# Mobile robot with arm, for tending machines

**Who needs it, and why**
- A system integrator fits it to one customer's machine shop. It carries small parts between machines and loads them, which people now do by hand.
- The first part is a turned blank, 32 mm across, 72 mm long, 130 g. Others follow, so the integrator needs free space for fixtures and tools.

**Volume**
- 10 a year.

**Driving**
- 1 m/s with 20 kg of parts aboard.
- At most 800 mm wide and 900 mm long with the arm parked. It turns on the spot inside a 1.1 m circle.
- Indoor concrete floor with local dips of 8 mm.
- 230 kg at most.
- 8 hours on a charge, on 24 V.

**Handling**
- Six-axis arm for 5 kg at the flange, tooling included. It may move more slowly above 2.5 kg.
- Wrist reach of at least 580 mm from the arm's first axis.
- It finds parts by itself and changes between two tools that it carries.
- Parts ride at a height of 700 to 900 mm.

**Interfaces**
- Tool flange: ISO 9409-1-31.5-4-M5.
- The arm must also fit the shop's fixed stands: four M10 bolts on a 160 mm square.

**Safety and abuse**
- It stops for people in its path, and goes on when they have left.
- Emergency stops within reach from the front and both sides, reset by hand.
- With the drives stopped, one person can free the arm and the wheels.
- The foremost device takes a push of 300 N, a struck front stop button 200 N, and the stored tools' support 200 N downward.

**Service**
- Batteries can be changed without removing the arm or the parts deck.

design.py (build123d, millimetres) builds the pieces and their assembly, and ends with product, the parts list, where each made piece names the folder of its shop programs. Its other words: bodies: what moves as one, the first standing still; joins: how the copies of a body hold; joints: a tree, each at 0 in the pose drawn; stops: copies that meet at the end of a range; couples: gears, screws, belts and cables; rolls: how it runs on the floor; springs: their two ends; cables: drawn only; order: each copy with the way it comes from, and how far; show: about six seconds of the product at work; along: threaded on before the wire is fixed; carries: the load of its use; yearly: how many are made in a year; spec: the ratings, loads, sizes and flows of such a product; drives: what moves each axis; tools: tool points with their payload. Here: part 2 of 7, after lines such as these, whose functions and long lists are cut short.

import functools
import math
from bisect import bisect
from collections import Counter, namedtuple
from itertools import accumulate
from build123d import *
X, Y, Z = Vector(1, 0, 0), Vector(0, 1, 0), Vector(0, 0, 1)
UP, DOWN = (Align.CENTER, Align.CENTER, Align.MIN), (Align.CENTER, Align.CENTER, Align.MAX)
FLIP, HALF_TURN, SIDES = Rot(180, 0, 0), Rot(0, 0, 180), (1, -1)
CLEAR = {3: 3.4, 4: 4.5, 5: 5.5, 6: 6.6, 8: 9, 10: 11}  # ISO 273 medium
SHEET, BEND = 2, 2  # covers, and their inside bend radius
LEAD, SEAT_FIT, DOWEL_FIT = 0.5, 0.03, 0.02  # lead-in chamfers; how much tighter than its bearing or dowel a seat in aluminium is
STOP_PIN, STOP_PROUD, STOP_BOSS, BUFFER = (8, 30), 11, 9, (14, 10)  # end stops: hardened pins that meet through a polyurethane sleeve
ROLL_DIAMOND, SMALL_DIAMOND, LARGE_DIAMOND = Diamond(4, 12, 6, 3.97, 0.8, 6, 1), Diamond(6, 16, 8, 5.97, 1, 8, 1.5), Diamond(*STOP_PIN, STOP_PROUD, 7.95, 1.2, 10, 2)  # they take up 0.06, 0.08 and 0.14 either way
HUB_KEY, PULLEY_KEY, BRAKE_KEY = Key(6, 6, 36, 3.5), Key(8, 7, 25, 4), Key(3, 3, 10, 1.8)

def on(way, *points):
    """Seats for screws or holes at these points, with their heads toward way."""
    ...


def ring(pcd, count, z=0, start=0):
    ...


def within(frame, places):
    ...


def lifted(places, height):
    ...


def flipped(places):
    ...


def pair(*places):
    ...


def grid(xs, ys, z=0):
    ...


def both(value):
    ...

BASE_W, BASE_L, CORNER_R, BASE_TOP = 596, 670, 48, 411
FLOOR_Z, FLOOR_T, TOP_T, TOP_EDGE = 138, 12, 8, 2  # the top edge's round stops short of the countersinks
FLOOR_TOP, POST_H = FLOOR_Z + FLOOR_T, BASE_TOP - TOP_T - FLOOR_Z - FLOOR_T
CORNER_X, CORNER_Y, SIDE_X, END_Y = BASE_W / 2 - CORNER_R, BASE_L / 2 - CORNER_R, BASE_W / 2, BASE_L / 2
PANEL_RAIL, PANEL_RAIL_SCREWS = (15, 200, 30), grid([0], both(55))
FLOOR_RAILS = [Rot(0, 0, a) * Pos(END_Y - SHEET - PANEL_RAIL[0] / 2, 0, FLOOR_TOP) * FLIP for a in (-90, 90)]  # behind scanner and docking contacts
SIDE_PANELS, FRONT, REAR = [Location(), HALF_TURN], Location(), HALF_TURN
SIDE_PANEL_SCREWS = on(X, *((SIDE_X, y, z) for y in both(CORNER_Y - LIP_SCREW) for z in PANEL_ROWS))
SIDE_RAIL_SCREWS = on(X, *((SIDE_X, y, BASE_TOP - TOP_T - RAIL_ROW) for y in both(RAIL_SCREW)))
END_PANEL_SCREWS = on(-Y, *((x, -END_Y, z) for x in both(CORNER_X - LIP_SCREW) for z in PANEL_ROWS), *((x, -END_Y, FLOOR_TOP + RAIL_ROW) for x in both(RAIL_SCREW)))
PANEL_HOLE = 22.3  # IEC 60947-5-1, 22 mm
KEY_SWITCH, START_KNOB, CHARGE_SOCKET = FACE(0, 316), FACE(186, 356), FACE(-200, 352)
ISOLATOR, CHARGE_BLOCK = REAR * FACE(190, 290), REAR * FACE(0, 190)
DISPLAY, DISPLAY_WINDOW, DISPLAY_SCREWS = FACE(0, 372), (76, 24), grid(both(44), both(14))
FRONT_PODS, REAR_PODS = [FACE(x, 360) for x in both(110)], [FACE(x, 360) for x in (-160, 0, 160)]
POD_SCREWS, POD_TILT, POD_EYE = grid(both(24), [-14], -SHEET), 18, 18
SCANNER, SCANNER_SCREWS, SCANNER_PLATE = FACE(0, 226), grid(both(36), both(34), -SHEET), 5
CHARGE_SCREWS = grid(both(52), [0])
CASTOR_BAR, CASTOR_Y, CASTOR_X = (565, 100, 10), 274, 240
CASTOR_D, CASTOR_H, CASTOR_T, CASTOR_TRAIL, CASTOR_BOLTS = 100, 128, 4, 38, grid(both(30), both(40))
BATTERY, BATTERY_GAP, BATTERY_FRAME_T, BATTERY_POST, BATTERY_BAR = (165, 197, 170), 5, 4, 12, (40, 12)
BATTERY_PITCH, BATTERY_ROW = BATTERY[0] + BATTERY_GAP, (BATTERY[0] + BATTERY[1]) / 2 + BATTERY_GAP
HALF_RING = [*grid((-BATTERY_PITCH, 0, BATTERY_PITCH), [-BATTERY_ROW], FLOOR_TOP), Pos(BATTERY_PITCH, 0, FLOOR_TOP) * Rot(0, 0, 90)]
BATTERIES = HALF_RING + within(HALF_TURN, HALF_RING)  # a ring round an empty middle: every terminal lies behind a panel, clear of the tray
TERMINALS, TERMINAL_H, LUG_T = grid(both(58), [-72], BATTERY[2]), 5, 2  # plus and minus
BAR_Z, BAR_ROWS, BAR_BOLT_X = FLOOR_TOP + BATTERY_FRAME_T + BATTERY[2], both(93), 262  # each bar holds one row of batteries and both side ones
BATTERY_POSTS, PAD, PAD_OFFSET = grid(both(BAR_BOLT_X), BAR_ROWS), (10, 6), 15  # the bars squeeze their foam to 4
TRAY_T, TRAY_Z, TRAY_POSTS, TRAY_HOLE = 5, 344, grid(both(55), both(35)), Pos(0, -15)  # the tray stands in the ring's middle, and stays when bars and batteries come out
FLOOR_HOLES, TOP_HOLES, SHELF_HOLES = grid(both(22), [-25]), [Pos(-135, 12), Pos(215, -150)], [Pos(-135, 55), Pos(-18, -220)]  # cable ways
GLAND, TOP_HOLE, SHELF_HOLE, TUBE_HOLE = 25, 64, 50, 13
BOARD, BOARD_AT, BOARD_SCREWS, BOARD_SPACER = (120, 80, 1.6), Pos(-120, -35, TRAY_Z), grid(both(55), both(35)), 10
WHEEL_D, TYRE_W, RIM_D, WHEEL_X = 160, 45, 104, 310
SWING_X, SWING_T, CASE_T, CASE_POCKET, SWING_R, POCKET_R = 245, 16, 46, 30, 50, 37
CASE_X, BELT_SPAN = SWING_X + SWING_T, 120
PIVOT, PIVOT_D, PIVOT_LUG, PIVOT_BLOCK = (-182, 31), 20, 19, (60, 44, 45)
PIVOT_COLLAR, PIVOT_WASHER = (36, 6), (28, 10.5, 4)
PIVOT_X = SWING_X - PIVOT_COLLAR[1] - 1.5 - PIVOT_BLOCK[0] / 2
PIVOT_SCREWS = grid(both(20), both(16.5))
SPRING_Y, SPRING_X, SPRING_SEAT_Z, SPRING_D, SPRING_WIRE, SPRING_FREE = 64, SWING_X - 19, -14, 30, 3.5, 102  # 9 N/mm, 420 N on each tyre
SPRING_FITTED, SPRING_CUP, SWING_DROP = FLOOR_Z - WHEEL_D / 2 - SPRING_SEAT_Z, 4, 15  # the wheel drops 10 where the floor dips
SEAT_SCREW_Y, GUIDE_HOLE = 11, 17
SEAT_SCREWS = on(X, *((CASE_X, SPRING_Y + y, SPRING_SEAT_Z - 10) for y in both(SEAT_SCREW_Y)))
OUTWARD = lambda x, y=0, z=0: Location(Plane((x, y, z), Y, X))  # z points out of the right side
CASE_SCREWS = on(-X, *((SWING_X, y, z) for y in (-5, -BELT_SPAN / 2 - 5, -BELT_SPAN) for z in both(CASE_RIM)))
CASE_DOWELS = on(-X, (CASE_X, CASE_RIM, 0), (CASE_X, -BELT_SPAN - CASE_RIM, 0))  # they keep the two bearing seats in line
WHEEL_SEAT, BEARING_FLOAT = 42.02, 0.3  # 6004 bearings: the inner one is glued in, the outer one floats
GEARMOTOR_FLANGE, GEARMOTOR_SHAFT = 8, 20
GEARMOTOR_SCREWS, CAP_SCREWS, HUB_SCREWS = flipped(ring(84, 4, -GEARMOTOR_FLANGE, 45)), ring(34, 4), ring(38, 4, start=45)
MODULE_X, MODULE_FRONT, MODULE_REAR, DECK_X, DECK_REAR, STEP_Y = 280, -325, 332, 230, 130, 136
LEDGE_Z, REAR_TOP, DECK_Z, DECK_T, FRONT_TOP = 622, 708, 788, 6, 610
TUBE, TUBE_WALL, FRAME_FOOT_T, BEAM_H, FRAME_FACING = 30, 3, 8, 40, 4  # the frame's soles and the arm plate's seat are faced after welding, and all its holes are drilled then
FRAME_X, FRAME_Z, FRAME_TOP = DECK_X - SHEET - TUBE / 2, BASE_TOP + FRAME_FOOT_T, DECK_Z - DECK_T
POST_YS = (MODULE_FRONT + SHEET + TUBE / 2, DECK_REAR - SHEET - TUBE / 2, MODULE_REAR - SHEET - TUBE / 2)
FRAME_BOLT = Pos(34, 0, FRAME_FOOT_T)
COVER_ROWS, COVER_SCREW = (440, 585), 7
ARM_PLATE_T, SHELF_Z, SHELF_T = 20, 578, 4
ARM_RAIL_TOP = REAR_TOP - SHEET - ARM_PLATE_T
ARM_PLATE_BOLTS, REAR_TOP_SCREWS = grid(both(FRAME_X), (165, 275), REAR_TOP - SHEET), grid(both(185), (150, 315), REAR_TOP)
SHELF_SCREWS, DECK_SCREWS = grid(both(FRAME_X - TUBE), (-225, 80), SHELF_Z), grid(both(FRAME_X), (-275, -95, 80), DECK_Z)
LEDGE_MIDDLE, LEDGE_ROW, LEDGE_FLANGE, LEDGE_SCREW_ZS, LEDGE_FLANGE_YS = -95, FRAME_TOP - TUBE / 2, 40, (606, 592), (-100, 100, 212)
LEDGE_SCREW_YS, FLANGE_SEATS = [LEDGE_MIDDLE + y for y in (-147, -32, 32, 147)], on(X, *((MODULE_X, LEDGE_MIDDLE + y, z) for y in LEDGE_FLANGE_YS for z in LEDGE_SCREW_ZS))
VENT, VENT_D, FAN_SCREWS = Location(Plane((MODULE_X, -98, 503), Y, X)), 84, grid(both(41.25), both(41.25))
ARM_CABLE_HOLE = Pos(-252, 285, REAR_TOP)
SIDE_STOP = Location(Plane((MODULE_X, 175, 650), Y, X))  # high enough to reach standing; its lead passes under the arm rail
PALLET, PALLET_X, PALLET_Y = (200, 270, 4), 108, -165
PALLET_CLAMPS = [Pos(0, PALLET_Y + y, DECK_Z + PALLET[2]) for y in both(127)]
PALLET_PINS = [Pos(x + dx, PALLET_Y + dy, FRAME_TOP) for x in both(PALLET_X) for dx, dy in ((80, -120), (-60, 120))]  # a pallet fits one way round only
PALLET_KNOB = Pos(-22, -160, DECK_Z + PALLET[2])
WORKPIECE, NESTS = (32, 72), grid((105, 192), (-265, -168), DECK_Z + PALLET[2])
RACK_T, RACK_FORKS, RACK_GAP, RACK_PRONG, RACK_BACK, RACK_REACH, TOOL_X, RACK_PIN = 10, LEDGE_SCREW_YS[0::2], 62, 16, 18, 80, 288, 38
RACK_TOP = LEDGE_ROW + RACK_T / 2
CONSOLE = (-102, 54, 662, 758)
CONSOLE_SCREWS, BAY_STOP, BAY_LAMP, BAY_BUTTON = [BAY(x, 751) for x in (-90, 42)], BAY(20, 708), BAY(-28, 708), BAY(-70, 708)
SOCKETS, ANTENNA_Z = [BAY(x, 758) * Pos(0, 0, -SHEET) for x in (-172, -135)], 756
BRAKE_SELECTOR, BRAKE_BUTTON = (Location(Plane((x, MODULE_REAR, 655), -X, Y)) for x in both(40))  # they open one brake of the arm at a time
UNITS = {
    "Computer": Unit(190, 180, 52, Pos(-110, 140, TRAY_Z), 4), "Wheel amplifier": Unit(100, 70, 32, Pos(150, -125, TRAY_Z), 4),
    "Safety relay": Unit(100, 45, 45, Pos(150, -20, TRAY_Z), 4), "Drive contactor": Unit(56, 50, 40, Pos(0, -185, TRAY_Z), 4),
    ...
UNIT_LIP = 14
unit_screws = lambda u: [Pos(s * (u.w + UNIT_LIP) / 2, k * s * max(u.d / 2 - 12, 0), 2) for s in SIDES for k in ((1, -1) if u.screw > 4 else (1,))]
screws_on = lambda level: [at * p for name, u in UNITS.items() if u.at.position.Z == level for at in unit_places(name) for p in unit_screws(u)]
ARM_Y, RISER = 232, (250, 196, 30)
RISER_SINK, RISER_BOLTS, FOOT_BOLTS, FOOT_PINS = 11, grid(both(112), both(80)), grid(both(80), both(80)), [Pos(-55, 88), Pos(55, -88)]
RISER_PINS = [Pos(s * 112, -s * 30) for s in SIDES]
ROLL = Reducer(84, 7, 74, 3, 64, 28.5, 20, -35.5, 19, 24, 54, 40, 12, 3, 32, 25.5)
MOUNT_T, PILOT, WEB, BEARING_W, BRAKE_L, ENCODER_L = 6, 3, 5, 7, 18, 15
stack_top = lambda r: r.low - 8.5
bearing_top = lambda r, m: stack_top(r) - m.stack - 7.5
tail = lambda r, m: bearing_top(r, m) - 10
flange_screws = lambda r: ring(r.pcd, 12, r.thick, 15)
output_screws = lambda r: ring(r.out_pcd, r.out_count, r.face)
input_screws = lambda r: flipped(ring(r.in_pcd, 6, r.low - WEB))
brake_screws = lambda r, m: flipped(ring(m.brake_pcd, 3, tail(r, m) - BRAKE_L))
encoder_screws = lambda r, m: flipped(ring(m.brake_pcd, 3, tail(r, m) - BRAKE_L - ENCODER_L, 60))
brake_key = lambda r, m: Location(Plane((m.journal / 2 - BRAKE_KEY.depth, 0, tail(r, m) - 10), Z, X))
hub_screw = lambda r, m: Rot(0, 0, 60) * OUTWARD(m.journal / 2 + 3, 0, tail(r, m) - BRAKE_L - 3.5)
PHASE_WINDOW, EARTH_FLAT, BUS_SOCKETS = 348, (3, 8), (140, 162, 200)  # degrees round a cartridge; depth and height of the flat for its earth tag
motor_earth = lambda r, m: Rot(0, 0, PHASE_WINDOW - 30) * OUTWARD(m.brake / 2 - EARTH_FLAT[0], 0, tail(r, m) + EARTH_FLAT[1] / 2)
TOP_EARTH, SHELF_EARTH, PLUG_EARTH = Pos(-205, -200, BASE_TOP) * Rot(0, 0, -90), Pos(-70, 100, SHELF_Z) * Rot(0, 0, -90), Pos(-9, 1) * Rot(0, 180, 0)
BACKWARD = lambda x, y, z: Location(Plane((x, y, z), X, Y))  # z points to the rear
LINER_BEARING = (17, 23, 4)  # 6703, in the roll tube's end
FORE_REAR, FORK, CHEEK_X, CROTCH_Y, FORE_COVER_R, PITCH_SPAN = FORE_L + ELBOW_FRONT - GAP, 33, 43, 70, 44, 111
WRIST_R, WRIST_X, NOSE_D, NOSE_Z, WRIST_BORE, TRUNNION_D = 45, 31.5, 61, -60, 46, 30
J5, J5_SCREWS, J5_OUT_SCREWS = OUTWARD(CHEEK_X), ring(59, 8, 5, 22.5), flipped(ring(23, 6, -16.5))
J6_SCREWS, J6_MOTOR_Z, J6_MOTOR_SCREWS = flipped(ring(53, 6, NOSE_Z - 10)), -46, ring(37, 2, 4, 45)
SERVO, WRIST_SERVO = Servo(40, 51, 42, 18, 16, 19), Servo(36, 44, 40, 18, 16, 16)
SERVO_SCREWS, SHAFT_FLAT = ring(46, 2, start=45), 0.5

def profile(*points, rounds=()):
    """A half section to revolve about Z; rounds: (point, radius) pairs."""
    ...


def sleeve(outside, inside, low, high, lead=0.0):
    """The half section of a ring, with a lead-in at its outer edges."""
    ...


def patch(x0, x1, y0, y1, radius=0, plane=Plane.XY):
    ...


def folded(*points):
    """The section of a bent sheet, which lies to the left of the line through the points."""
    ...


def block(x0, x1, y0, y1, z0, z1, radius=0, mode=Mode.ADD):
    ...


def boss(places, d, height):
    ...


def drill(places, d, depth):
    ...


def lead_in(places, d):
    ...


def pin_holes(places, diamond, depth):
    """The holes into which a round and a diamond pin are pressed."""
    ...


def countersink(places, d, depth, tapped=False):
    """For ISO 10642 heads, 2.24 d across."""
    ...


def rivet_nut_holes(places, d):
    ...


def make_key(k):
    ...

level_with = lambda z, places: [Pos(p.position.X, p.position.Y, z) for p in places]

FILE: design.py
def make_side_panel():
    with BuildPart() as panel:
        block(SIDE_X - SHEET, SIDE_X, 0.5 - CORNER_Y, CORNER_Y - 0.5, FLOOR_TOP + 0.5, FLOOR_TOP + POST_H - 0.5)
        drill(SIDE_PANEL_SCREWS + SIDE_RAIL_SCREWS, CLEAR[5], SHEET)
    return panel.part


def end_panel(pods):
    block(0.5 - CORNER_X, CORNER_X - 0.5, -END_Y, SHEET - END_Y, FLOOR_TOP + 0.5, FLOOR_TOP + POST_H - 0.5)
    drill(END_PANEL_SCREWS, CLEAR[5], SHEET)
    drill([pod * s for pod in pods for s in lifted(POD_SCREWS, SHEET)], 4.5, SHEET)
    drill(pods, 14, SHEET)


def make_front_panel():
    with BuildPart() as panel:
        end_panel(FRONT_PODS)
        drill([KEY_SWITCH, START_KNOB, CHARGE_SOCKET, SCANNER], PANEL_HOLE, SHEET)
        drill(within(SCANNER, lifted(SCANNER_SCREWS, SHEET)), CLEAR[5], SHEET)
        drill(within(DISPLAY, DISPLAY_SCREWS), CLEAR[3], SHEET)
        with BuildSketch(Plane(DISPLAY)):
            RectangleRounded(*DISPLAY_WINDOW, 1)
        extrude(amount=-SHEET, mode=Mode.SUBTRACT)
    return panel.part


def make_rear_panel():
    with BuildPart() as panel:
        end_panel(REAR_PODS)
        drill([REAR * ISOLATOR, REAR * CHARGE_BLOCK], PANEL_HOLE, SHEET)
        drill(within(REAR * CHARGE_BLOCK, CHARGE_SCREWS), CLEAR[5], SHEET)
    return panel.part


POD_FACE = Pos(0, 2, 21) * Rot(-POD_TILT, 0, 0)


def make_sonar_pod():
    with BuildPart() as pod:
        loft([patch(-36, 36, -36, 36, 12), patch(-29, 29, -30, 30, 11, Plane(POD_FACE))])
        drill([POD_FACE], POD_EYE + 0.1, 10)
        boss([FLIP], 13.6, SHEET)  # bushes the panel's hole
        drill([FLIP * Pos(0, 0, SHEET)], 10, 16)  # for the transducer's lead
        drill(flipped(lifted(POD_SCREWS, SHEET)), 2.8, 14)
    return pod.part


def make_transducer():
    with BuildPart() as transducer:
        Cylinder(POD_EYE / 2, 10, align=DOWN)
    return transducer.part


def make_scanner_plate():
    with BuildPart() as plate:
        block(-50, 50, -50, 50, 0, SCANNER_PLATE, 6)
        drill(lifted(SCANNER_SCREWS, SHEET + SCANNER_PLATE), CLEAR[5], SCANNER_PLATE)
        drill([Pos(0, 0, SCANNER_PLATE)], PANEL_HOLE, SCANNER_PLATE)
    return plate.part


def make_scanner():
    """Hung upside down; z points forward from its back, y up."""
    with BuildPart() as scanner:
        with BuildSketch(Plane.XZ.offset(54)) as plan:
            Polygon((-53, 0), (53, 0), (53, 88), (36, 106), (-36, 106), (-53, 88), align=None)
            fillet(plan.vertices().sort_by(Axis.Y)[-4:], 10)
        extrude(amount=-112)
        with BuildSketch(Plane.XY) as front:
            Polygon((-54, -55), (54, -55), (54, 42), (41, 55), (-41, 55), (-54, 42), align=None)
        extrude(amount=110, mode=Mode.INTERSECT)
        with Locations(Pos(0, -54, 54) * Rot(90, 0, 0)):
            Cone(38, 47, 40, align=UP)  # window
            with Locations((0, 0, 40)):
                Cylinder(48, 14, align=UP)
        drill(flipped(lifted(SCANNER_SCREWS, SHEET)), 5, 12)
    return scanner.part


def make_display():
    with BuildPart() as display:
        block(-49, 49, -19, 19, -SHEET - 9, -SHEET, 2)
        block(0.3 - DISPLAY_WINDOW[0] / 2, DISPLAY_WINDOW[0] / 2 - 0.3, 0.3 - DISPLAY_WINDOW[1] / 2, DISPLAY_WINDOW[1] / 2 - 0.3, -SHEET, 0, 1)
        drill(lifted(DISPLAY_SCREWS, -SHEET), 3, 8)
    return display.part


def make_charge_contacts():
    with BuildPart() as contacts:
        block(-62, 62, -20, 20, 0, 16, 5)
        for x in both(24):
            block(x - 15, x + 15, -13, 13, 16, 20, 3)
        drill(flipped(CHARGE_SCREWS), 5, 12)
    return contacts.part


def make_castor_bar():
    with BuildPart() as bar:
        block(-CASTOR_BAR[0] / 2, CASTOR_BAR[0] / 2, -CASTOR_BAR[1] / 2, CASTOR_BAR[1] / 2, 0, CASTOR_BAR[2], 8)
        drill([Pos(x, 0, CASTOR_BAR[2]) * b for x in (0, *both(CASTOR_X)) for b in CASTOR_BOLTS], CLEAR[8], CASTOR_BAR[2])
        drill([Pos(0, CASTOR_Y) * p for p in level_with(CASTOR_BAR[2], within(FLOOR_RAILS[0], PANEL_RAIL_SCREWS))], 16, CASTOR_BAR[2])  # notches: the floor rail's screws come out, and the rail leaves with its panel
    return bar.part


def make_castor_plate():
    with BuildPart() as plate:
        block(-42.5, 42.5, -50, 50, -CASTOR_T, 0, 8)
        drill(CASTOR_BOLTS, CLEAR[8], CASTOR_T)
        revolve(profile((0, -3), (31, -3), (31, -9), (8, -9), (8, -17), (14, -17), (14, -20), (0, -20)), Axis.Z)
    return plate.part


CASTOR_AXLE = Pos(-CASTOR_TRAIL, 0, CASTOR_D / 2 - CASTOR_H)


def make_castor_fork():
    with BuildPart() as fork:
        revolve(sleeve(64, 16.2, -16.9, -9.1), Axis.Z)
        for y in (-19, 21.5):
            with BuildSketch(Plane.XZ.offset(-y)) as leg:
                Polygon((22, -16), (-22, -16), (-56, -76), (-42, -94), (-24, -84), align=None)
                fillet(leg.vertices().sort_by(Axis.Y)[:3], 8)
            extrude(amount=2.5)
        boss([CASTOR_AXLE * Rot(90, 0, 0) * Pos(0, 0, -27)], 10, 54)
        boss([CASTOR_AXLE * Rot(a, 0, 0) * Pos(0, 0, 21.5) for a in both(90)], 17, 6)
    return fork.part


def make_castor_wheel():
    r = CASTOR_D / 2
    half = [(5.05, 18.9), (13, 18.9), (14, 9), (34, 9), (36, 16), (r, 16)]
    with BuildPart() as wheel:
        revolve(profile(*half, *((a, -b) for a, b in half[::-1]), rounds=[((r, z), 7) for z in both(16)]), Axis.Z)
    return wheel.part


def make_battery():
    with BuildPart() as battery:
        block(-BATTERY[0] / 2, BATTERY[0] / 2, -BATTERY[1] / 2, BATTERY[1] / 2, 0, BATTERY[2], 5)
        boss(TERMINALS, 16, TERMINAL_H)
        drill(lifted(TERMINALS, TERMINAL_H), 6, 10)
    return battery.part


def make_battery_frame():
    with BuildPart() as frame:
        with BuildSketch():
            RectangleRounded(516, 580, 9)
            RectangleRounded(548, 208, 9)
            with Locations(*level_with(0, HALF_RING[:3] + BATTERIES[4:7])):
                RectangleRounded(BATTERY[0] + 1, BATTERY[1] + 1, 4, mode=Mode.SUBTRACT)
            with Locations(*grid(both(BATTERY_PITCH), [0])):
                RectangleRounded(BATTERY[1] + 1, BATTERY[0] + 1, 4, mode=Mode.SUBTRACT)
            RectangleRounded(130, 160, 8, mode=Mode.SUBTRACT)
        extrude(amount=BATTERY_FRAME_T)
        drill(lifted(BATTERY_POSTS, BATTERY_FRAME_T), CLEAR[6], BATTERY_FRAME_T)
    return frame.part


def make_battery_post(height=BATTERY[2]):
    with BuildPart() as post:
        Box(BATTERY_POST, BATTERY_POST, height, align=UP)
        drill([FLIP, Pos(0, 0, height)], 6, 21)
    return post.part


def make_tray_post():
    return make_battery_post(TRAY_Z - TRAY_T - FLOOR_TOP)


def make_battery_pad():
    with BuildPart() as pad:  # drawn free
        Box(2 * BATTERY_PITCH + BATTERY[0], *PAD, align=DOWN)
    return pad.part


def make_battery_bar():
    w, h = BATTERY_BAR
    with BuildPart() as bar:  # it slides out at a side, under the tray
        Box(2 * BAR_BOLT_X + 20, w, h, align=UP)
        countersink(grid(both(BAR_BOLT_X), [0], h), 6, h)
    return bar.part


def make_electronics_tray():
    with BuildPart() as tray:  # it leaves the batteries' terminals and the bars' screws open from above
        block(-225, 225, -225, 240, -TRAY_T, 0, 10)
        drill(TRAY_POSTS, CLEAR[6], TRAY_T)
        drill([TRAY_HOLE], TOP_HOLE, TRAY_T)
        drill(lifted(screws_on(TRAY_Z), -TRAY_Z - 2), 4, TRAY_T)
        drill(lifted(within(BOARD_AT, BOARD_SCREWS), -TRAY_Z), 3, TRAY_T)
    return tray.part


def make_relay_board():
    with BuildPart() as board:
        block(-BOARD[0] / 2, BOARD[0] / 2, -BOARD[1] / 2, BOARD[1] / 2, 0, BOARD[2])
        drill(lifted(BOARD_SCREWS, BOARD[2]), 3.2, BOARD[2])
    return board.part


def make_unit(name):
    """The bought boxes: foot strip, case, and what marks each."""
    u = UNITS[name]
    w, d, h = u.w / 2, u.d / 2, u.h
    with BuildPart() as unit:
        block(-w - UNIT_LIP, w + UNIT_LIP, -d, d, 0, 2, 3)
        drill(unit_screws(u), CLEAR[u.screw], 2)
        block(-w, w, -d, d, 2, h, 3)
        if name in ("Computer", "Inverter", "Wheel amplifier", "DC converter"):  # cooling fins
            with Locations((0, 0, h)):
                with GridLocations(12, 1, int(u.w / 12) - 1, 1):
                    Box(7, u.d, 8, align=DOWN, mode=Mode.SUBTRACT)
        if name in ("Arm controller", "Arm power unit", "Arm amplifier"):  # vents
            with BuildSketch(Plane.XZ.offset(d)):
                with Locations((0, 0.55 * h)):
                    with GridLocations(0.3 * u.w, 0.2 * h, 3, 4):
                        SlotOverall(0.2 * u.w, 5)
            extrude(amount=-3, mode=Mode.SUBTRACT)
        if name in ("Drive contactor", "Charge relay"):  # studs
            boss(grid(both(w / 2), [0], h), 8, 7)
        if name == "Main fuse":
            block(-30, 30, -d - 12, -d, h - 35, h - 5, 2)  # the fuse and its studs, under their cover
        if name == "Fuse block":
            block(-50, 50, -d - 12, -d, h - 45, h - 5, 2)  # fuses
            block(-50, 50, -7, 7, h, h + 8, 2)  # minus bar
        if name == "Battery connector":
            block(12, 52, -10, 10, h, h + 40, 3)  # plug
        if name == "Air tank":
            with Locations(OUTWARD(-w, 0, 56)):
                add(revolve(profile((0, 0), (48, 0), (48, u.w), (0, u.w), rounds=[((48, z), 30) for z in (0, u.w)]), Axis.Z, mode=Mode.PRIVATE))
            boss(grid((-90, 90), [0], 100), 18, 22)  # inlet; relief valve and pressure switch
            cock = on(-X, (-20 - w, 0, 15))  # the drain cock at its lowest line, behind the left side cover
            boss(flipped(cock), 14, 50)
            drill(cock, 4, 6)  # for a hose
            block(-14 - w, -10 - w, -9, 9, 21, 30, 1)  # handle
        if name == "Compressor":
            block(-20, w, -d, d, 85, h, mode=Mode.SUBTRACT)
            boss([OUTWARD(-20, 0, 72)], 84, 115)
        if name == "Terminal row":
            with Locations((-28, 0, h)):
                with GridLocations(6.2, 1, 8, 1):
                    Box(5.6, 42, 34, align=UP)
            block(2, 50, -20, 20, h, 48, 2)  # light relay
        if name == "Regulator":
            boss([Pos(0, 0, h)], 28, 22)
            boss(on(-Y, (0, -d, 30)), 40, 18)  # gauge
        if name == "Valve block":
            boss(grid((-13, 0, 13), both(14), h), 9, 12)
    return unit.part


# Wheel drive

def swing_outline(radius):
    with BuildSketch() as outline:
        with Locations((-BELT_SPAN / 2, 0)):
            SlotCenterToCenter(BELT_SPAN, 2 * radius)
    return outline.sketch


def make_right_swing_plate():
    with BuildPart() as plate:
        with BuildSketch(Plane.YZ.offset(SWING_X)) as outline:
            add(swing_outline(SWING_R))
            add(patch(PIVOT[0] - PIVOT_LUG, 20 - BELT_SPAN, PIVOT[1] - PIVOT_LUG, PIVOT[1] + PIVOT_LUG, 13))
            add(patch(0, SPRING_Y + 18, SPRING_SEAT_Z - 21, SPRING_SEAT_Z + 1, 8))
            on_ends = lambda v: any(abs(math.hypot(v.X - centre, v.Y) - SWING_R) < 0.01 for centre in (0, -BELT_SPAN))
            fillet([v for v in outline.vertices() if on_ends(v) and 1 < abs(v.Y) < SWING_R - 1], 8)  # where the two lugs join
        extrude(amount=SWING_T)
        for y, d, depth in ((0, WHEEL_SEAT, 12), (0, 36, SWING_T), (-BELT_SPAN, 47, SWING_T)):  # seat of a 6004 bearing; the gearmotor's spigot, with play to tension the belt
            drill([OUTWARD(CASE_X, y)], d, depth)
        drill([OUTWARD(CASE_X, *PIVOT)], PIVOT_D, SWING_T)
        lead_in([OUTWARD(CASE_X)], 42)
        drill(within(OUTWARD(SWING_X + GEARMOTOR_FLANGE, -BELT_SPAN), GEARMOTOR_SCREWS), 5, SWING_T)
        drill(CASE_SCREWS + SEAT_SCREWS, CLEAR[5], SWING_T)
        drill(flipped(CASE_DOWELS), 6, SWING_T)
    return plate.part


def make_left_swing_plate():
    with BuildPart() as plate:
        mirror(make_right_swing_plate(), Plane.YZ)
    return plate.part


def make_belt_case():
    with BuildPart() as case:
        extrude(Plane.YZ.offset(CASE_X) * swing_outline(SWING_R), CASE_T)
        extrude(Plane.YZ.offset(CASE_X) * swing_outline(POCKET_R), CASE_POCKET, mode=Mode.SUBTRACT)
        seat = [OUTWARD(CASE_X + CASE_POCKET) * FLIP]
        drill(seat, WHEEL_SEAT, 12 + BEARING_FLOAT)
        lead_in(seat, 42)
        drill([OUTWARD(CASE_X + CASE_T)], 36, CASE_T)
        drill([OUTWARD(CASE_X + CASE_T, -BELT_SPAN)], 22, CASE_T)
        drill(within(OUTWARD(CASE_X + CASE_T, -BELT_SPAN), CAP_SCREWS), 4, 11)
        drill(lifted(CASE_SCREWS, -SWING_T), 5, 13)
        pin_holes(CASE_DOWELS, SMALL_DIAMOND, 10)
    return case.part


def make_pulley_cap():
    with BuildPart() as cap:
        revolve(profile((0, -3), (10.4, -3), (10.9, -2.5), (10.9, 0), (23, 0), (23, 2), (22, 3), (0, 3)), Axis.Z)
        drill(lifted(CAP_SCREWS, 3), CLEAR[4], 3)
    return cap.part


SHAFT_START, SHAFT_END = CASE_X - 12, WHEEL_X + TYRE_W - 7
KEYS = {key: Location(Plane((0, d / 2 - key.depth, z), Z, Y)) for key, d, z in ((PULLEY_KEY, 24, CASE_X + CASE_POCKET / 2), (HUB_KEY, 20, WHEEL_X + 17))}


def make_wheel_shaft():
    with BuildPart() as shaft:
        low, high, r = CASE_X, CASE_X + CASE_POCKET, 10.005  # k6
        revolve(profile((0, SHAFT_START), (r - LEAD, SHAFT_START), (r, SHAFT_START + LEAD), (r, low), (11.99, low), (11.99, high), (r, high), (r, SHAFT_END - 0.5 - LEAD), (r - LEAD, SHAFT_END - 0.5), (0, SHAFT_END - 0.5)), Axis.Z)
        for key, place in KEYS.items():
            add(place * make_key(key), mode=Mode.SUBTRACT)
        drill([Pos(0, 0, SHAFT_END - 0.5)], 6, 16)
    return shaft.part


def make_wheel_hub():
    with BuildPart() as hub:
        r, bore, nose, face = RIM_D / 2 + 0.1, 10.015, CASE_X + CASE_POCKET + 12, WHEEL_X + TYRE_W - 2
        revolve(profile((bore + LEAD, nose), (13.4, nose), (16.5, nose + 2), (16.5, WHEEL_X), (r - 1, WHEEL_X), (r, WHEEL_X + 1), (r, face - 1), (r - 1, face), (26 + LEAD, face), (26, face - LEAD), (26, SHAFT_END), (bore, SHAFT_END), (bore, nose + LEAD)), Axis.Z)
        block(-3, 3, 0, 12.8, nose, face, mode=Mode.SUBTRACT)  # DIN 6885 keyway
        drill(lifted(HUB_SCREWS, SHAFT_END), 5, 14)
    return hub.part


def make_hub_cap():
    with BuildPart() as cap:
        revolve(sleeve(51.6, 0, 0, 5, LEAD), Axis.Z)
        countersink(lifted(HUB_SCREWS, 5), 5, 5)
        countersink([Pos(0, 0, 5)], 6, 5)
    return cap.part


def make_tyre():
    r, low, high = WHEEL_D / 2, WHEEL_X, WHEEL_X + TYRE_W
    with BuildPart() as tyre:
        revolve(profile((RIM_D / 2, low), (r, low), (r, high), (RIM_D / 2, high), rounds=[((r, z), 7) for z in (low, high)]), Axis.Z)
    return tyre.part


def make_gearmotor_case():
    bore = GEARMOTOR_SHAFT / 2 + 0.1
    with BuildPart() as case:  # planetary gearbox, motor, brake and encoder
        revolve(profile((bore, 4), (22.48, 4), (22.48, 0), (35, 0), (35, -58), (31, -58), (31, -64), (35, -64), (35, -140), (33, -140), (33, -162), (24, -162), (24, -178), (0, -178), (0, -30), (bore, -30)), Axis.Z)
        block(-36, 36, -36, 36, -GEARMOTOR_FLANGE, 0, 6)
        block(-105, -30, -6, 6, -154, -148, 3)  # the brake's hand lever, reached from the front; it latches open, and is drawn as one with the case
        drill([Location()], 2 * bore, GEARMOTOR_FLANGE)
        drill(GEARMOTOR_SCREWS, CLEAR[6], GEARMOTOR_FLANGE)  # on its M5 screws it slides 1.6 to tension the belt
    return case.part


def make_gearmotor_shaft():
    with BuildPart() as shaft:
        revolve(sleeve(GEARMOTOR_SHAFT, 0, -29.9, SWING_T + 28, LEAD), Axis.Z)
        block(-3, 3, 0, GEARMOTOR_SHAFT / 2 + 2.5, SWING_T + 1, SWING_T + 27)  # key
    return shaft.part


def make_pivot_block():
    w, d, h = PIVOT_BLOCK
    top = FLOOR_Z - WHEEL_D / 2 - PIVOT[1]
    with BuildPart() as bearing:
        block(-w / 2, w / 2, -d / 2, d / 2, top - h, top)
        drill([OUTWARD(w / 2)], 23, w)
        lead_in([OUTWARD(w / 2), OUTWARD(-w / 2) * FLIP], 23)
        drill(lifted(PIVOT_SCREWS, top), CLEAR[6], h)
    return bearing.part


def make_pivot_bush():
    with BuildPart() as bush:
        revolve(profile((10.02, -20), (11.52, -20), (11.52, 0), (15, 0), (15, 1.45), (10.02, 1.45)), Axis.Z)
    return bush.part


PIVOT_END = PIVOT_X - PIVOT_BLOCK[0] / 2 - 1.6


def make_pivot_pin():
    r, collar, neck, end = PIVOT_D / 2 - 0.01, PIVOT_COLLAR[0] / 2, SWING_X - PIVOT_COLLAR[1], CASE_X - 0.5
    with BuildPart() as pin:  # a screw draws its collar against the swing plate
        revolve(profile((0, PIVOT_END), (r - LEAD, PIVOT_END), (r, PIVOT_END + LEAD), (r, neck), (collar, neck), (collar, SWING_X), (r, SWING_X), (r, end - LEAD), (r - LEAD, end), (0, end)), Axis.Z)
        drill([Pos(0, 0, PIVOT_END) * FLIP, Pos(0, 0, end)], 10, 21)
    return pin.part


def make_spring_seat():
    with BuildPart() as seat:
        block(SPRING_X - 18, SWING_X, -18, 18, -20, SPRING_CUP)
        drill([Pos(SPRING_X, 0, SPRING_CUP)], SPRING_D + 0.5, SPRING_CUP)
        drill([Pos(SPRING_X, 0)], GUIDE_HOLE, 20)
        drill(on(X, *((SWING_X, y, -10) for y in both(SEAT_SCREW_Y))), 5, 12)
    return seat.part


# Module

def tube(length, height=TUBE):
    """Square tube along z."""
    block(-TUBE / 2, TUBE / 2, -height / 2, height / 2, 0, length)
    block(TUBE_WALL - TUBE / 2, TUBE / 2 - TUBE_WALL, TUBE_WALL - height / 2, height / 2 - TUBE_WALL, 0, length, mode=Mode.SUBTRACT)


def cover_holes():
    rivet_nut_holes(on(-Y, *((x, -TUBE / 2, z - FRAME_Z) for x in both(COVER_SCREW) for z in COVER_ROWS)), 4)


def make_front_post():
    with BuildPart() as post:
        tube(FRAME_TOP - FRAME_Z)
        cover_holes()
        rivet_nut_holes(on(-Y, (0, -TUBE / 2, ANTENNA_Z - FRAME_Z)), 6)
        drill(on(Y, (0, TUBE / 2, ANTENNA_Z - TUBE - FRAME_Z)), TUBE_HOLE, TUBE_WALL)  # for the antenna's lead
    return post.part


def make_middle_post():
    with BuildPart() as post:
        tube(FRAME_TOP - FRAME_Z)
    return post.part


def make_rear_post():
    with BuildPart() as post:
        tube(ARM_RAIL_TOP - FRAME_Z)
        cover_holes()
    return post.part

RAILS = {"Deck rail": (POST_YS[0] + TUBE / 2, POST_YS[1] - TUBE / 2), "Arm rail": (POST_YS[1] + TUBE / 2, POST_YS[2] - TUBE / 2), "Shelf rail": (POST_YS[0] - TUBE / 2, POST_YS[1] + TUBE / 2)}
rail_at = lambda name, x, top: BACKWARD(x, RAILS[name][0], top - TUBE / 2)
rail_holes = lambda name, places: on(-Y, *((0, -TUBE / 2, y - RAILS[name][0]) for y in sorted({p.position.Y for p in places})))


def make_deck_rail():
    start, end = RAILS["Deck rail"]
    with BuildPart() as rail:
        tube(end - start)
        rivet_nut_holes(rail_holes("Deck rail", DECK_SCREWS) + pair(*on(X, *((TUBE / 2, 0, y - start) for y in LEDGE_SCREW_YS))), 5)  # in both walls, to serve either side
    return rail.part


def make_arm_rail():
    start, end = RAILS["Arm rail"]
    with BuildPart() as rail:  # solid, for the screws that hold the arm down
        Box(TUBE, TUBE, end - start, align=UP)
        drill(rail_holes("Arm rail", ARM_PLATE_BOLTS), 8, 23)
    return rail.part


def make_shelf_rail():
    start, end = RAILS["Shelf rail"]
    with BuildPart() as rail:
        tube(end - start)
        rivet_nut_holes(rail_holes("Shelf rail", SHELF_SCREWS), 5)
    return rail.part


BEAM_L = 2 * FRAME_X - TUBE
beam_at = lambda y, height: OUTWARD(-BEAM_L / 2, y, FRAME_TOP - height / 2)


def make_front_beam():
    into = beam_at(POST_YS[0], BEAM_H).inverse()
    with BuildPart() as beam:
        tube(BEAM_L, BEAM_H)
        rivet_nut_holes(within(into, lifted(CONSOLE_SCREWS, -SHEET)), 4)
        rivet_nut_holes(within(into, SOCKETS), 6)
        drill(within(into, lifted(SOCKETS, TUBE_WALL - TUBE)), TUBE_HOLE, TUBE_WALL)
    return beam.part


def make_middle_beam():
    with BuildPart() as beam:
        tube(BEAM_L)
    return beam.part


def make_frame_foot():
    with BuildPart() as foot:
        block(-TUBE / 2, FRAME_BOLT.position.X + 13, -TUBE / 2, TUBE / 2, 0, FRAME_FOOT_T)
        drill([FRAME_BOLT], CLEAR[8], FRAME_FOOT_T)
    return foot.part


def make_arm_plate():
    top = REAR_TOP - SHEET
    with BuildPart() as plate:
        block(SHEET - DECK_X, DECK_X - SHEET, DECK_REAR, MODULE_REAR - SHEET, ARM_RAIL_TOP, top, 4)
        block(-70, 70, ARM_Y - 60, ARM_Y + 60, ARM_RAIL_TOP, top, 25, Mode.SUBTRACT)
        countersink(ARM_PLATE_BOLTS, 8, ARM_PLATE_T)
        drill(within(Pos(0, ARM_Y, top), RISER_BOLTS), 10, ARM_PLATE_T)
        pin_holes(within(Pos(0, ARM_Y, top), RISER_PINS), LARGE_DIAMOND, ARM_PLATE_T)
        drill(lifted(REAR_TOP_SCREWS, -SHEET), 4, 12)
    return plate.part


def make_riser():
    w, d, h = RISER
    with BuildPart() as riser:
        block(-w / 2, w / 2, -d / 2, d / 2, -h, 0, 8)
        block(-62, 62, -62, 62, 8 - h, 0, 20, Mode.SUBTRACT)
        drill(RISER_BOLTS, CLEAR[10], h)
        drill(RISER_BOLTS, 17.5, RISER_SINK)
        drill(FOOT_BOLTS, 10, h)
        drill(RISER_PINS, STOP_PIN[0], h)
        pin_holes(FOOT_PINS, SMALL_DIAMOND, 10)
    return riser.part


def make_shelf():
    with BuildPart() as shelf:
        block(2 - BEAM_L / 2, BEAM_L / 2 - 2, MODULE_FRONT + 5, DECK_REAR - 5, SHELF_Z - SHELF_T, SHELF_Z, 5)
        drill(SHELF_SCREWS, CLEAR[5], SHELF_T)
        drill([*lifted(screws_on(SHELF_Z), -2), SHELF_EARTH], 4, SHELF_T)
        drill(lifted(SHELF_HOLES, SHELF_Z), SHELF_HOLE, SHELF_T)
    return shelf.part


def make_deck():
    with BuildPart() as deck:
        block(-DECK_X, DECK_X, MODULE_FRONT, DECK_REAR, FRAME_TOP, DECK_Z, 3)
        countersink(DECK_SCREWS, 5, DECK_T)
        drill(lifted([*PALLET_CLAMPS, PALLET_KNOB], -PALLET[2]), 5, DECK_T)
        drill(flipped(PALLET_PINS), 6 - DOWEL_FIT, DECK_T)
    return deck.part


def pallet(x):
    block(x - PALLET[0] / 2, x + PALLET[0] / 2, PALLET_Y - PALLET[1] / 2, PALLET_Y + PALLET[1] / 2, DECK_Z, DECK_Z + PALLET[2], 3)
    drill(lifted(PALLET_PINS, DECK_T + PALLET[2]), 6.2, PALLET[2])


def make_parts_pallet():
    with BuildPart() as plate:
        pallet(PALLET_X)
        drill(NESTS, 10 - DOWEL_FIT, PALLET[2])
    return plate.part


def make_plain_pallet():
    with BuildPart() as plate:
        pallet(-PALLET_X)
        drill([PALLET_KNOB], CLEAR[5], PALLET[2])
    return plate.part


def make_pallet_clamp():
    with BuildPart() as clamp:
        block(-18, 18, -8, 8, 0, 3, 3)
        drill([Pos(0, 0, 3)], CLEAR[5], 3)
    return clamp.part


def make_thumb_screw():
    with BuildPart() as screw:
        revolve(profile((0, -10), (2.5, -10), (2.5, 0), (5, 0), (5, 6), (8, 6), (8, 11), (7, 12), (0, 12)), Axis.Z)
    return screw.part


def make_workpiece():
    r, h = WORKPIECE[0] / 2, WORKPIECE[1]
    with BuildPart() as rotor:  # the suction cup takes it by the floor of its recess
        revolve(profile((5.2 + LEAD, 0), (r - LEAD, 0), (r, LEAD), (r, h - LEAD), (r - LEAD, h), (12.5, h), (12.5, h - 12), (0, h - 12), (0, 30), (5.2, 30), (5.2, LEAD)), Axis.Z)
    return rotor.part


def make_ledge_cover():
    """Upper wall, ledge, and the flange behind the side cover."""
    half, outer = LEDGE_MIDDLE - MODULE_FRONT, MODULE_X - SHEET
    with BuildPart() as cover:
        extrude(Plane.XZ * folded((DECK_X - SHEET, FRAME_TOP), (DECK_X - SHEET, LEDGE_Z - SHEET), (outer - SHEET, LEDGE_Z - SHEET), (outer - SHEET, LEDGE_Z - LEDGE_FLANGE)), half, both=True)
        for s in SIDES:
            block(outer - 5, outer + 1, s * (half - 6), s * half, LEDGE_Z - LEDGE_FLANGE - 1, LEDGE_Z + 1, mode=Mode.SUBTRACT)
        drill(on(X, *((DECK_X, y - LEDGE_MIDDLE, LEDGE_ROW) for y in LEDGE_SCREW_YS)), CLEAR[5], SHEET)
        drill(on(X, *((outer, y, z) for y in sorted({s * y for y in LEDGE_FLANGE_YS for s in SIDES}) for z in LEDGE_SCREW_ZS)), 4.2, SHEET)  # clinch nuts, to serve either side
    return cover.part


cover_screws = lambda y, x: on(Y if y > 0 else -Y, *((x, y, z) for z in COVER_ROWS))


def make_right_side_cover():
    low, high, inner = BASE_TOP + 1, REAR_TOP - SHEET, FRAME_X + 0.5
    with BuildPart() as cover:
        extrude(Plane.XY.offset(low) * folded((inner, MODULE_FRONT), (MODULE_X, MODULE_FRONT), (MODULE_X, MODULE_REAR), (inner, MODULE_REAR)), high - low, dir=Z)
        block(inner - 1, MODULE_X + 1, MODULE_FRONT - 1, STEP_Y + SHEET + BEND, LEDGE_Z, high, mode=Mode.SUBTRACT)
        block(inner - 1, MODULE_X + 1, MODULE_FRONT - 1, MODULE_FRONT + SHEET + BEND + 1, FRONT_TOP, high, mode=Mode.SUBTRACT)
        extrude(Plane.XY.offset(LEDGE_Z + 3) * folded((DECK_X + 3, STEP_Y), (MODULE_X, STEP_Y), (MODULE_X, STEP_Y + 10)), high - LEDGE_Z - 3, dir=Z)
        drill(cover_screws(MODULE_FRONT, FRAME_X + COVER_SCREW) + cover_screws(MODULE_REAR, FRAME_X + COVER_SCREW) + within(VENT, FAN_SCREWS), CLEAR[4], SHEET)
        drill(FLANGE_SEATS, CLEAR[3], SHEET)
        drill([VENT], VENT_D, SHEET)
        drill([SIDE_STOP], PANEL_HOLE, SHEET)
    return cover.part


def make_left_side_cover():
    with BuildPart() as cover:
        mirror(make_right_side_cover(), Plane.YZ)
    return cover.part


def make_fan():
    with BuildPart() as fan:  # 92 mm frame, with its filter mat
        block(-46, 46, -46, 46, -SHEET - 32, -SHEET, 5)
        drill([Pos(0, 0, -SHEET)], 88, 3)
        revolve(sleeve(88, 36, -SHEET - 32, -SHEET - 8), Axis.Z, mode=Mode.SUBTRACT)
        drill(lifted(FAN_SCREWS, -SHEET), 4, 12)
    return fan.part


def make_fan_guard():
    with BuildPart() as guard:
        with BuildSketch(Plane.XY.offset(-SHEET - 3)):
            for r in range(44, 8, -7):
                Circle(r - 0.1)
                Circle(r - 3, mode=Mode.SUBTRACT)
            with PolarLocations(0, 2, 45, 180):
                Rectangle(85, 2.5)
        extrude(amount=2.9)
    return guard.part


def make_front_cover():
    with BuildPart() as cover:
        block(0.5 - FRAME_X, FRAME_X - 0.5, MODULE_FRONT, MODULE_FRONT + SHEET, BASE_TOP + 1, FRONT_TOP)
        drill([s for x in both(FRAME_X - COVER_SCREW) for s in cover_screws(MODULE_FRONT, x)], CLEAR[4], SHEET)
    return cover.part


def make_rear_cover():
    with BuildPart() as cover:
        block(0.5 - FRAME_X, FRAME_X - 0.5, MODULE_REAR - SHEET, MODULE_REAR, BASE_TOP + 1, REAR_TOP - SHEET)
        drill([s for x in both(FRAME_X - COVER_SCREW) for s in cover_screws(MODULE_REAR, x)], CLEAR[4], SHEET)
        drill([BRAKE_SELECTOR, BRAKE_BUTTON], PANEL_HOLE, SHEET)
        with BuildSketch(Plane.XZ.offset(-MODULE_REAR)):
            with Locations((0, 560)):
                with GridLocations(110, 16, 3, 7):
                    SlotOverall(90, 6)
        extrude(amount=SHEET, mode=Mode.SUBTRACT)
    return cover.part


def make_rear_top():
    low, wall, notch = REAR_TOP - SHEET, DECK_X - SHEET - 1, RISER[0] / 2 + 1
    with BuildPart() as cover:
        extrude(Plane.YZ * folded((DECK_REAR - SHEET, FRAME_TOP), (DECK_REAR - SHEET, low), (STEP_Y + 5, low)), wall, both=True)
        block(-MODULE_X, MODULE_X, STEP_Y, MODULE_REAR, low, REAR_TOP, 2)
        drill(REAR_TOP_SCREWS, CLEAR[4], SHEET)
        block(-notch, notch, DECK_REAR - SHEET - 1, MODULE_REAR + 1, low - 1, REAR_TOP + BEND + 2, mode=Mode.SUBTRACT)  # the riser stands on the bare arm plate
        drill([ARM_CABLE_HOLE], 38, SHEET)
    return cover.part


def make_grommet(hole, wall, lip=3):
    r = hole / 2
    with BuildPart() as grommet:
        revolve(profile((r - 3, 2), (r + lip, 2), (r + lip, 0), (r, 0), (r, -wall), (r + lip, -wall), (r + lip, -wall - 2), (r - 3, -wall - 2)), Axis.Z)
    return grommet.part


def make_console():
    x0, x1, low, high = CONSOLE
    with BuildPart() as console:
        extrude(Plane.XY.offset(low) * folded((x0, MODULE_FRONT + 50), (x0, MODULE_FRONT), (x1, MODULE_FRONT), (x1, MODULE_FRONT + 50)), FRAME_TOP - BEAM_H - low, dir=Z)  # its sides bear under the beam when the stop is struck
        block(x0 + 5, x1 - 5, MODULE_FRONT, MODULE_FRONT + SHEET, low, high)
        drill(CONSOLE_SCREWS, CLEAR[4], SHEET)
        drill([BAY_STOP, BAY_LAMP, BAY_BUTTON], PANEL_HOLE, SHEET)
    return console.part


def make_service_socket():
    with BuildPart() as socket:
        revolve(sleeve(6, 0, -12, 0), Axis.Z)
        block(-12, 12, -12, 12, 0, 12, 3)
        block(-7, 7, -5, 5, 4, 12, mode=Mode.SUBTRACT)
    return socket.part


def make_antenna():
    with BuildPart() as antenna:
        revolve(profile((0, -12), (3, -12), (3, 0), (13, 0), (13, 22), (7, 28), (6, 104), (0, 104)), Axis.Z)
        with Locations(Pos(0, 0, 98) * Rot(-86, 0, 0)):
            Cone(5.5, 4.5, 100, align=UP)
    return antenna.part


RACK_PINS = [Pos(TOOL_X, y + s, RACK_TOP) for y in RACK_FORKS for s in both(RACK_PIN)]
RACK_SCREWS = on(X, *((DECK_X + RACK_BACK, y, LEDGE_ROW) for y in LEDGE_SCREW_YS[:3]))


def make_tool_rack():
    wide = RACK_GAP / 2 + RACK_PRONG
    with BuildPart() as rack:
        with BuildSketch(Plane.XY.offset(RACK_TOP - RACK_T)):
            add(patch(DECK_X, DECK_X + RACK_BACK, RACK_FORKS[0] - wide - 22, RACK_FORKS[1] + wide + 10))
            for y in RACK_FORKS:
                add(patch(DECK_X + 2, DECK_X + RACK_REACH, y - wide, y + wide, 5))
                add(patch(DECK_X + RACK_BACK, DECK_X + 2 * RACK_REACH, y - RACK_GAP / 2, y + RACK_GAP / 2, 12), mode=Mode.SUBTRACT)
        extrude(amount=RACK_T)
        drill(RACK_SCREWS, CLEAR[5], RACK_BACK)
        drill(RACK_PINS, 6 - DOWEL_FIT, RACK_T)
        drill(grid([DECK_X + RACK_BACK / 2], [y - 10 for y in RACK_FORKS], RACK_TOP), 9, RACK_T)
    return rack.part


# Arm: joint drives

def make_reducer_housing(r):
    top = r.face - PILOT - 1
    with BuildPart() as housing:
        revolve(profile((r.shaft / 2 + 0.2, -r.depth), (r.body / 2 - 0.8, -r.depth), (r.body / 2, 0.8 - r.depth), (r.body / 2, 0), (r.flange / 2, 0), (r.flange / 2, r.thick), (r.body / 2, r.thick),
                        (r.body / 2, top), (r.output / 2 + 0.2, top), (r.output / 2 + 0.2, 2), (r.shaft / 2 + 0.2, 2)), Axis.Z)
        drill(flange_screws(r), CLEAR[r.screw], r.thick)
    return housing.part


def make_reducer_output(r):
    with BuildPart() as output:
        revolve(sleeve(r.output, r.shaft + 0.4, 2.2, r.face, LEAD), Axis.Z)
        drill(output_screws(r), r.out_screw, 2 * r.out_screw)
    return output.part


def make_wave_generator(r):
    with BuildPart() as shaft:
        revolve(profile((r.bore / 2, r.low), (r.input / 2, r.low), (r.input / 2, -r.depth - 0.2), (r.shaft / 2, -r.depth - 0.2), (r.shaft / 2, r.face - 1), (r.bore / 2, r.face - 1)), Axis.Z)
        drill(lifted(input_screws(r), -WEB), 3, 5.5)
    return shaft.part


def make_joint_seal(r):
    a, top = r.body / 2, r.face - PILOT
    with BuildPart() as seal:  # drawn free: it is stretched over the reducer, and its lip is pressed by the driven link
        revolve(profile((a - 1, top - 4.6), (a + 3, top - 4.6), (a + 3, top - 2.5), (a + 5.5, top + 0.2), (a + 4.5, top + 0.6), (a + 2, top - 1.5), (a - 1, top - 1.5)), Axis.Z)
    return seal.part


def make_motor_housing(r, m):
    outside, rim, seat, low = r.body / 2 + 1.98, r.flange / 2, bearing_top(r, m), tail(r, m)
    shoulder, pilot, race = stack_top(r) - m.stack, r.body / 2 + 0.01, (m.bearing - SEAT_FIT) / 2
    with BuildPart() as housing:  # its tail is as slim as the brake, so that the leads pass the link's bore
        revolve(profile((m.bearing / 2 - 2, low), (m.brake / 2, low), (m.brake / 2, shoulder - 3), (outside, shoulder), (outside, -MOUNT_T), (rim, -MOUNT_T), (rim, 0), (pilot + LEAD, 0), (pilot, -LEAD), (pilot, -r.depth - 1),
                        (m.stator / 2 + 0.03 + LEAD, -r.depth - 1), (m.stator / 2 + 0.03, -r.depth - 1 - LEAD), (m.stator / 2 + 0.03, shoulder), (m.stator / 2 - 1.4, shoulder), (m.stator / 2 - 1.4, seat),
                        (race + LEAD, seat), (race, seat - LEAD), (race, seat - BEARING_W), (m.bearing / 2 - 2, seat - BEARING_W)), Axis.Z)
        drill(lifted(flange_screws(r), -r.thick), CLEAR[r.screw], MOUNT_T)
        drill(lifted(brake_screws(r, m), -BRAKE_L), 3, 8.5)
        drill([Rot(0, 0, PHASE_WINDOW) * OUTWARD(outside, 0, seat + 3)], 5.5, outside - m.stator / 2 + 5)  # the phase leads leave here
        extrude(patch(-20, 20, -EARTH_FLAT[1] / 2, EARTH_FLAT[1] / 2, 0, Plane(motor_earth(r, m))), EARTH_FLAT[0], mode=Mode.SUBTRACT)  # the earth tag's screw stays within the link's bore
        drill([motor_earth(r, m)], 3, 6)
    return housing.part


def make_rotor_shaft(r, m):
    journal, collar, socket, end = m.journal / 2 - 0.01, m.journal / 2 + 2.5, r.input / 2 + 0.01, tail(r, m) - BRAKE_L - 12
    with BuildPart() as shaft:
        revolve(profile((r.input / 2, end), (journal - LEAD, end), (journal, end + LEAD), (journal, stack_top(r)), (collar, stack_top(r)), (collar, r.low + 4), (socket + LEAD, r.low + 4), (socket, r.low + 4 - LEAD),
                        (socket, r.low), (r.bore / 2, r.low), (r.bore / 2, r.low - WEB), (r.input / 2, r.low - WEB)), Axis.Z)
        drill(input_screws(r), CLEAR[3], WEB)
        add(brake_key(r, m) * make_key(BRAKE_KEY), mode=Mode.SUBTRACT)
    return shaft.part


def make_stator(r, m):
    high, low, a, b = stack_top(r), stack_top(r) - m.stack, m.gap / 2, m.stator / 2
    with BuildPart() as stator:
        revolve(sleeve(2 * b, 2 * a, low, high), Axis.Z)
        revolve(sleeve(2 * b - 5, 2 * a + 3, low - 5, high + 5, 1.5), Axis.Z)  # end windings
    return stator.part


def make_rotor(r, m):
    with BuildPart() as rotor:
        revolve(sleeve(m.gap - 1.2, m.journal + 0.04, stack_top(r) - m.stack, stack_top(r)), Axis.Z)
    return rotor.part


def make_brake_body(r, m):
    top, hub = tail(r, m), m.journal / 2 + 3.5
    with BuildPart() as brake:
        revolve(profile((hub, top), (m.brake / 2, top), (m.brake / 2, top - BRAKE_L), (hub, top - BRAKE_L), (hub, top - 7.2), (m.brake_pcd / 2 - 3, top - 7.2), (m.brake_pcd / 2 - 3, top - 2.8), (hub, top - 2.8)), Axis.Z)
        drill(brake_screws(r, m), CLEAR[3], BRAKE_L)
        drill(lifted(encoder_screws(r, m), -ENCODER_L), 3, 8)
    return brake.part


def make_brake_disc(r, m):
    top = tail(r, m)
    with BuildPart() as disc:
        revolve(sleeve(m.journal + 6, m.journal, top - BRAKE_L - 7, top - 1), Axis.Z)
        revolve(sleeve(m.brake_pcd - 7, m.journal, top - 7, top - 3), Axis.Z)
        drill([hub_screw(r, m)], 3, 4)
        block(0, m.journal / 2 + 1.4, -BRAKE_KEY.w / 2, BRAKE_KEY.w / 2, top - BRAKE_L - 7, top, mode=Mode.SUBTRACT)  # keyway
    return disc.part


def make_encoder_ring(r, m):
    top = tail(r, m) - BRAKE_L - 7
    with BuildPart() as scale_ring:
        revolve(sleeve(m.journal + 14, m.journal + 0.04, top - 5, top), Axis.Z)
    return scale_ring.part


def make_encoder_head(r, m):
    low = tail(r, m) - BRAKE_L - ENCODER_L
    with BuildPart() as head:
        revolve(sleeve(m.brake, m.journal + 2, low, low + 2), Axis.Z)
        boss(flipped(encoder_screws(r, m)), 6, ENCODER_L)
        drill(encoder_screws(r, m), CLEAR[3], ENCODER_L)
        for angle in BUS_SOCKETS:  # keyed sockets with 5 V, backup and bus: in, out, and a branch
            extrude(patch(-2.5, 2.5, -4.5, 4.5, 1, Plane(Rot(0, 0, angle) * Pos((m.journal + m.brake) / 4, 0, low))), -4)
    return head.part


def make_cable_liner(r, wall, end):
    """Lines the spinning bore; its collar lies on the driven link."""
    a, top = r.bore / 2 - 1, r.face + wall
    with BuildPart() as liner:
        revolve(profile((a - 1.3, end), (a, end), (a, top), (a + 4, top), (a + 4, top + 2), (a - 0.3, top + 2), (a - 1.3, top + 1)), Axis.Z)
    return liner.part


def make_roll_cable_liner():
    end = ROLL_TUBE_END - 1
    with BuildPart() as liner:  # its rear end slips into a bearing in the roll tube
        add(make_cable_liner(ROLL, 8, end))
        revolve(profile((LINER_BEARING[0] / 2 - 0.4, end), (ROLL.bore, end), (ROLL.bore, end + 8), (LINER_BEARING[0] / 2 - 0.1, end + 8), (LINER_BEARING[0] / 2 - 0.1, end + LEAD)), Axis.Z, mode=Mode.SUBTRACT)
    return liner.part


def servo_section(s):
    with BuildSketch() as outline:
        Rectangle(s.frame, s.frame)
        Circle(s.corner / 2, mode=Mode.INTERSECT)
    return outline.sketch


def servo_block(s, top, length, notched):
    extrude(Plane.XY.offset(top) * servo_section(s), -length)
    if notched and top:
        drill(lifted(ring(39, 2, 0, 45), top), 9, length)


def make_servo_stator(s):
    with BuildPart() as case:
        servo_block(s, 0, 4, False)
        servo_block(s, -4, s.stator - 4, s is WRIST_SERVO)
        boss([Location()], 30 if s is SERVO else 22, 2)
        drill([Pos(0, 0, 2)], 6.2, 7)
        drill([Pos(0, 0, -5)], 19, s.stator)
        drill(SERVO_SCREWS, 3, 9) if s is SERVO else drill(lifted(J6_MOTOR_SCREWS, -4), CLEAR[3], 4)
    return case.part


def make_servo_brake(s):
    with BuildPart() as brake:
        servo_block(s, -s.stator, s.brake, s is WRIST_SERVO)
        drill([Pos(0, 0, -s.stator)], 6.2, s.brake)
    return brake.part


def make_servo_encoder(s):
    with BuildPart() as cap:
        boss([Pos(0, 0, -s.stator - s.brake) * FLIP], s.frame - 6, s.encoder)
        drill([Pos(0, 0, -s.stator - s.brake)], 6.2, 6)
    return cap.part


def make_servo_rotor(s):
    with BuildPart() as rotor:
        revolve(sleeve(6, 0, -s.stator - s.brake - 5, s.shaft, 0.4), Axis.Z)
        revolve(sleeve(18, 0, 0.2 - s.stator, -5.2), Axis.Z)
        block(3 - SHAFT_FLAT, 3, -3, 3, 5, s.shaft, mode=Mode.SUBTRACT)
    return rotor.part


def make_pitch_reducer_housing():
    with BuildPart() as housing:
        revolve(profile((5.1, 5), (33, 5), (33, 0), (26, 0), (26, FORK - CHEEK_X), (22.2, FORK - CHEEK_X), (22.2, -1), (5.1, -1)), Axis.Z)
        drill(J5_SCREWS, CLEAR[3], 5)
    return housing.part


def make_pitch_reducer_output():
    with BuildPart() as output:
        revolve(sleeve(44, 0, WRIST_X - 1.5 - CHEEK_X, -1.2, LEAD), Axis.Z)
        drill([Pos(0, 0, -1.2)], 16.4, 4)
        drill(lifted(J5_OUT_SCREWS, -3.5), 3, 6.5)
    return output.part


def make_pitch_wave_generator():
    with BuildPart() as shaft:
        revolve(profile((0, -5), (8, -5), (8, -1.2), (5, -1.2), (5, 5.4), (3, 5.4), (3, 18.6), (2.6, 19), (0, 19)), Axis.Z)
        block(3 - SHAFT_FLAT, 3, -3, 3, 5.4, 19, mode=Mode.SUBTRACT)
    return shaft.part
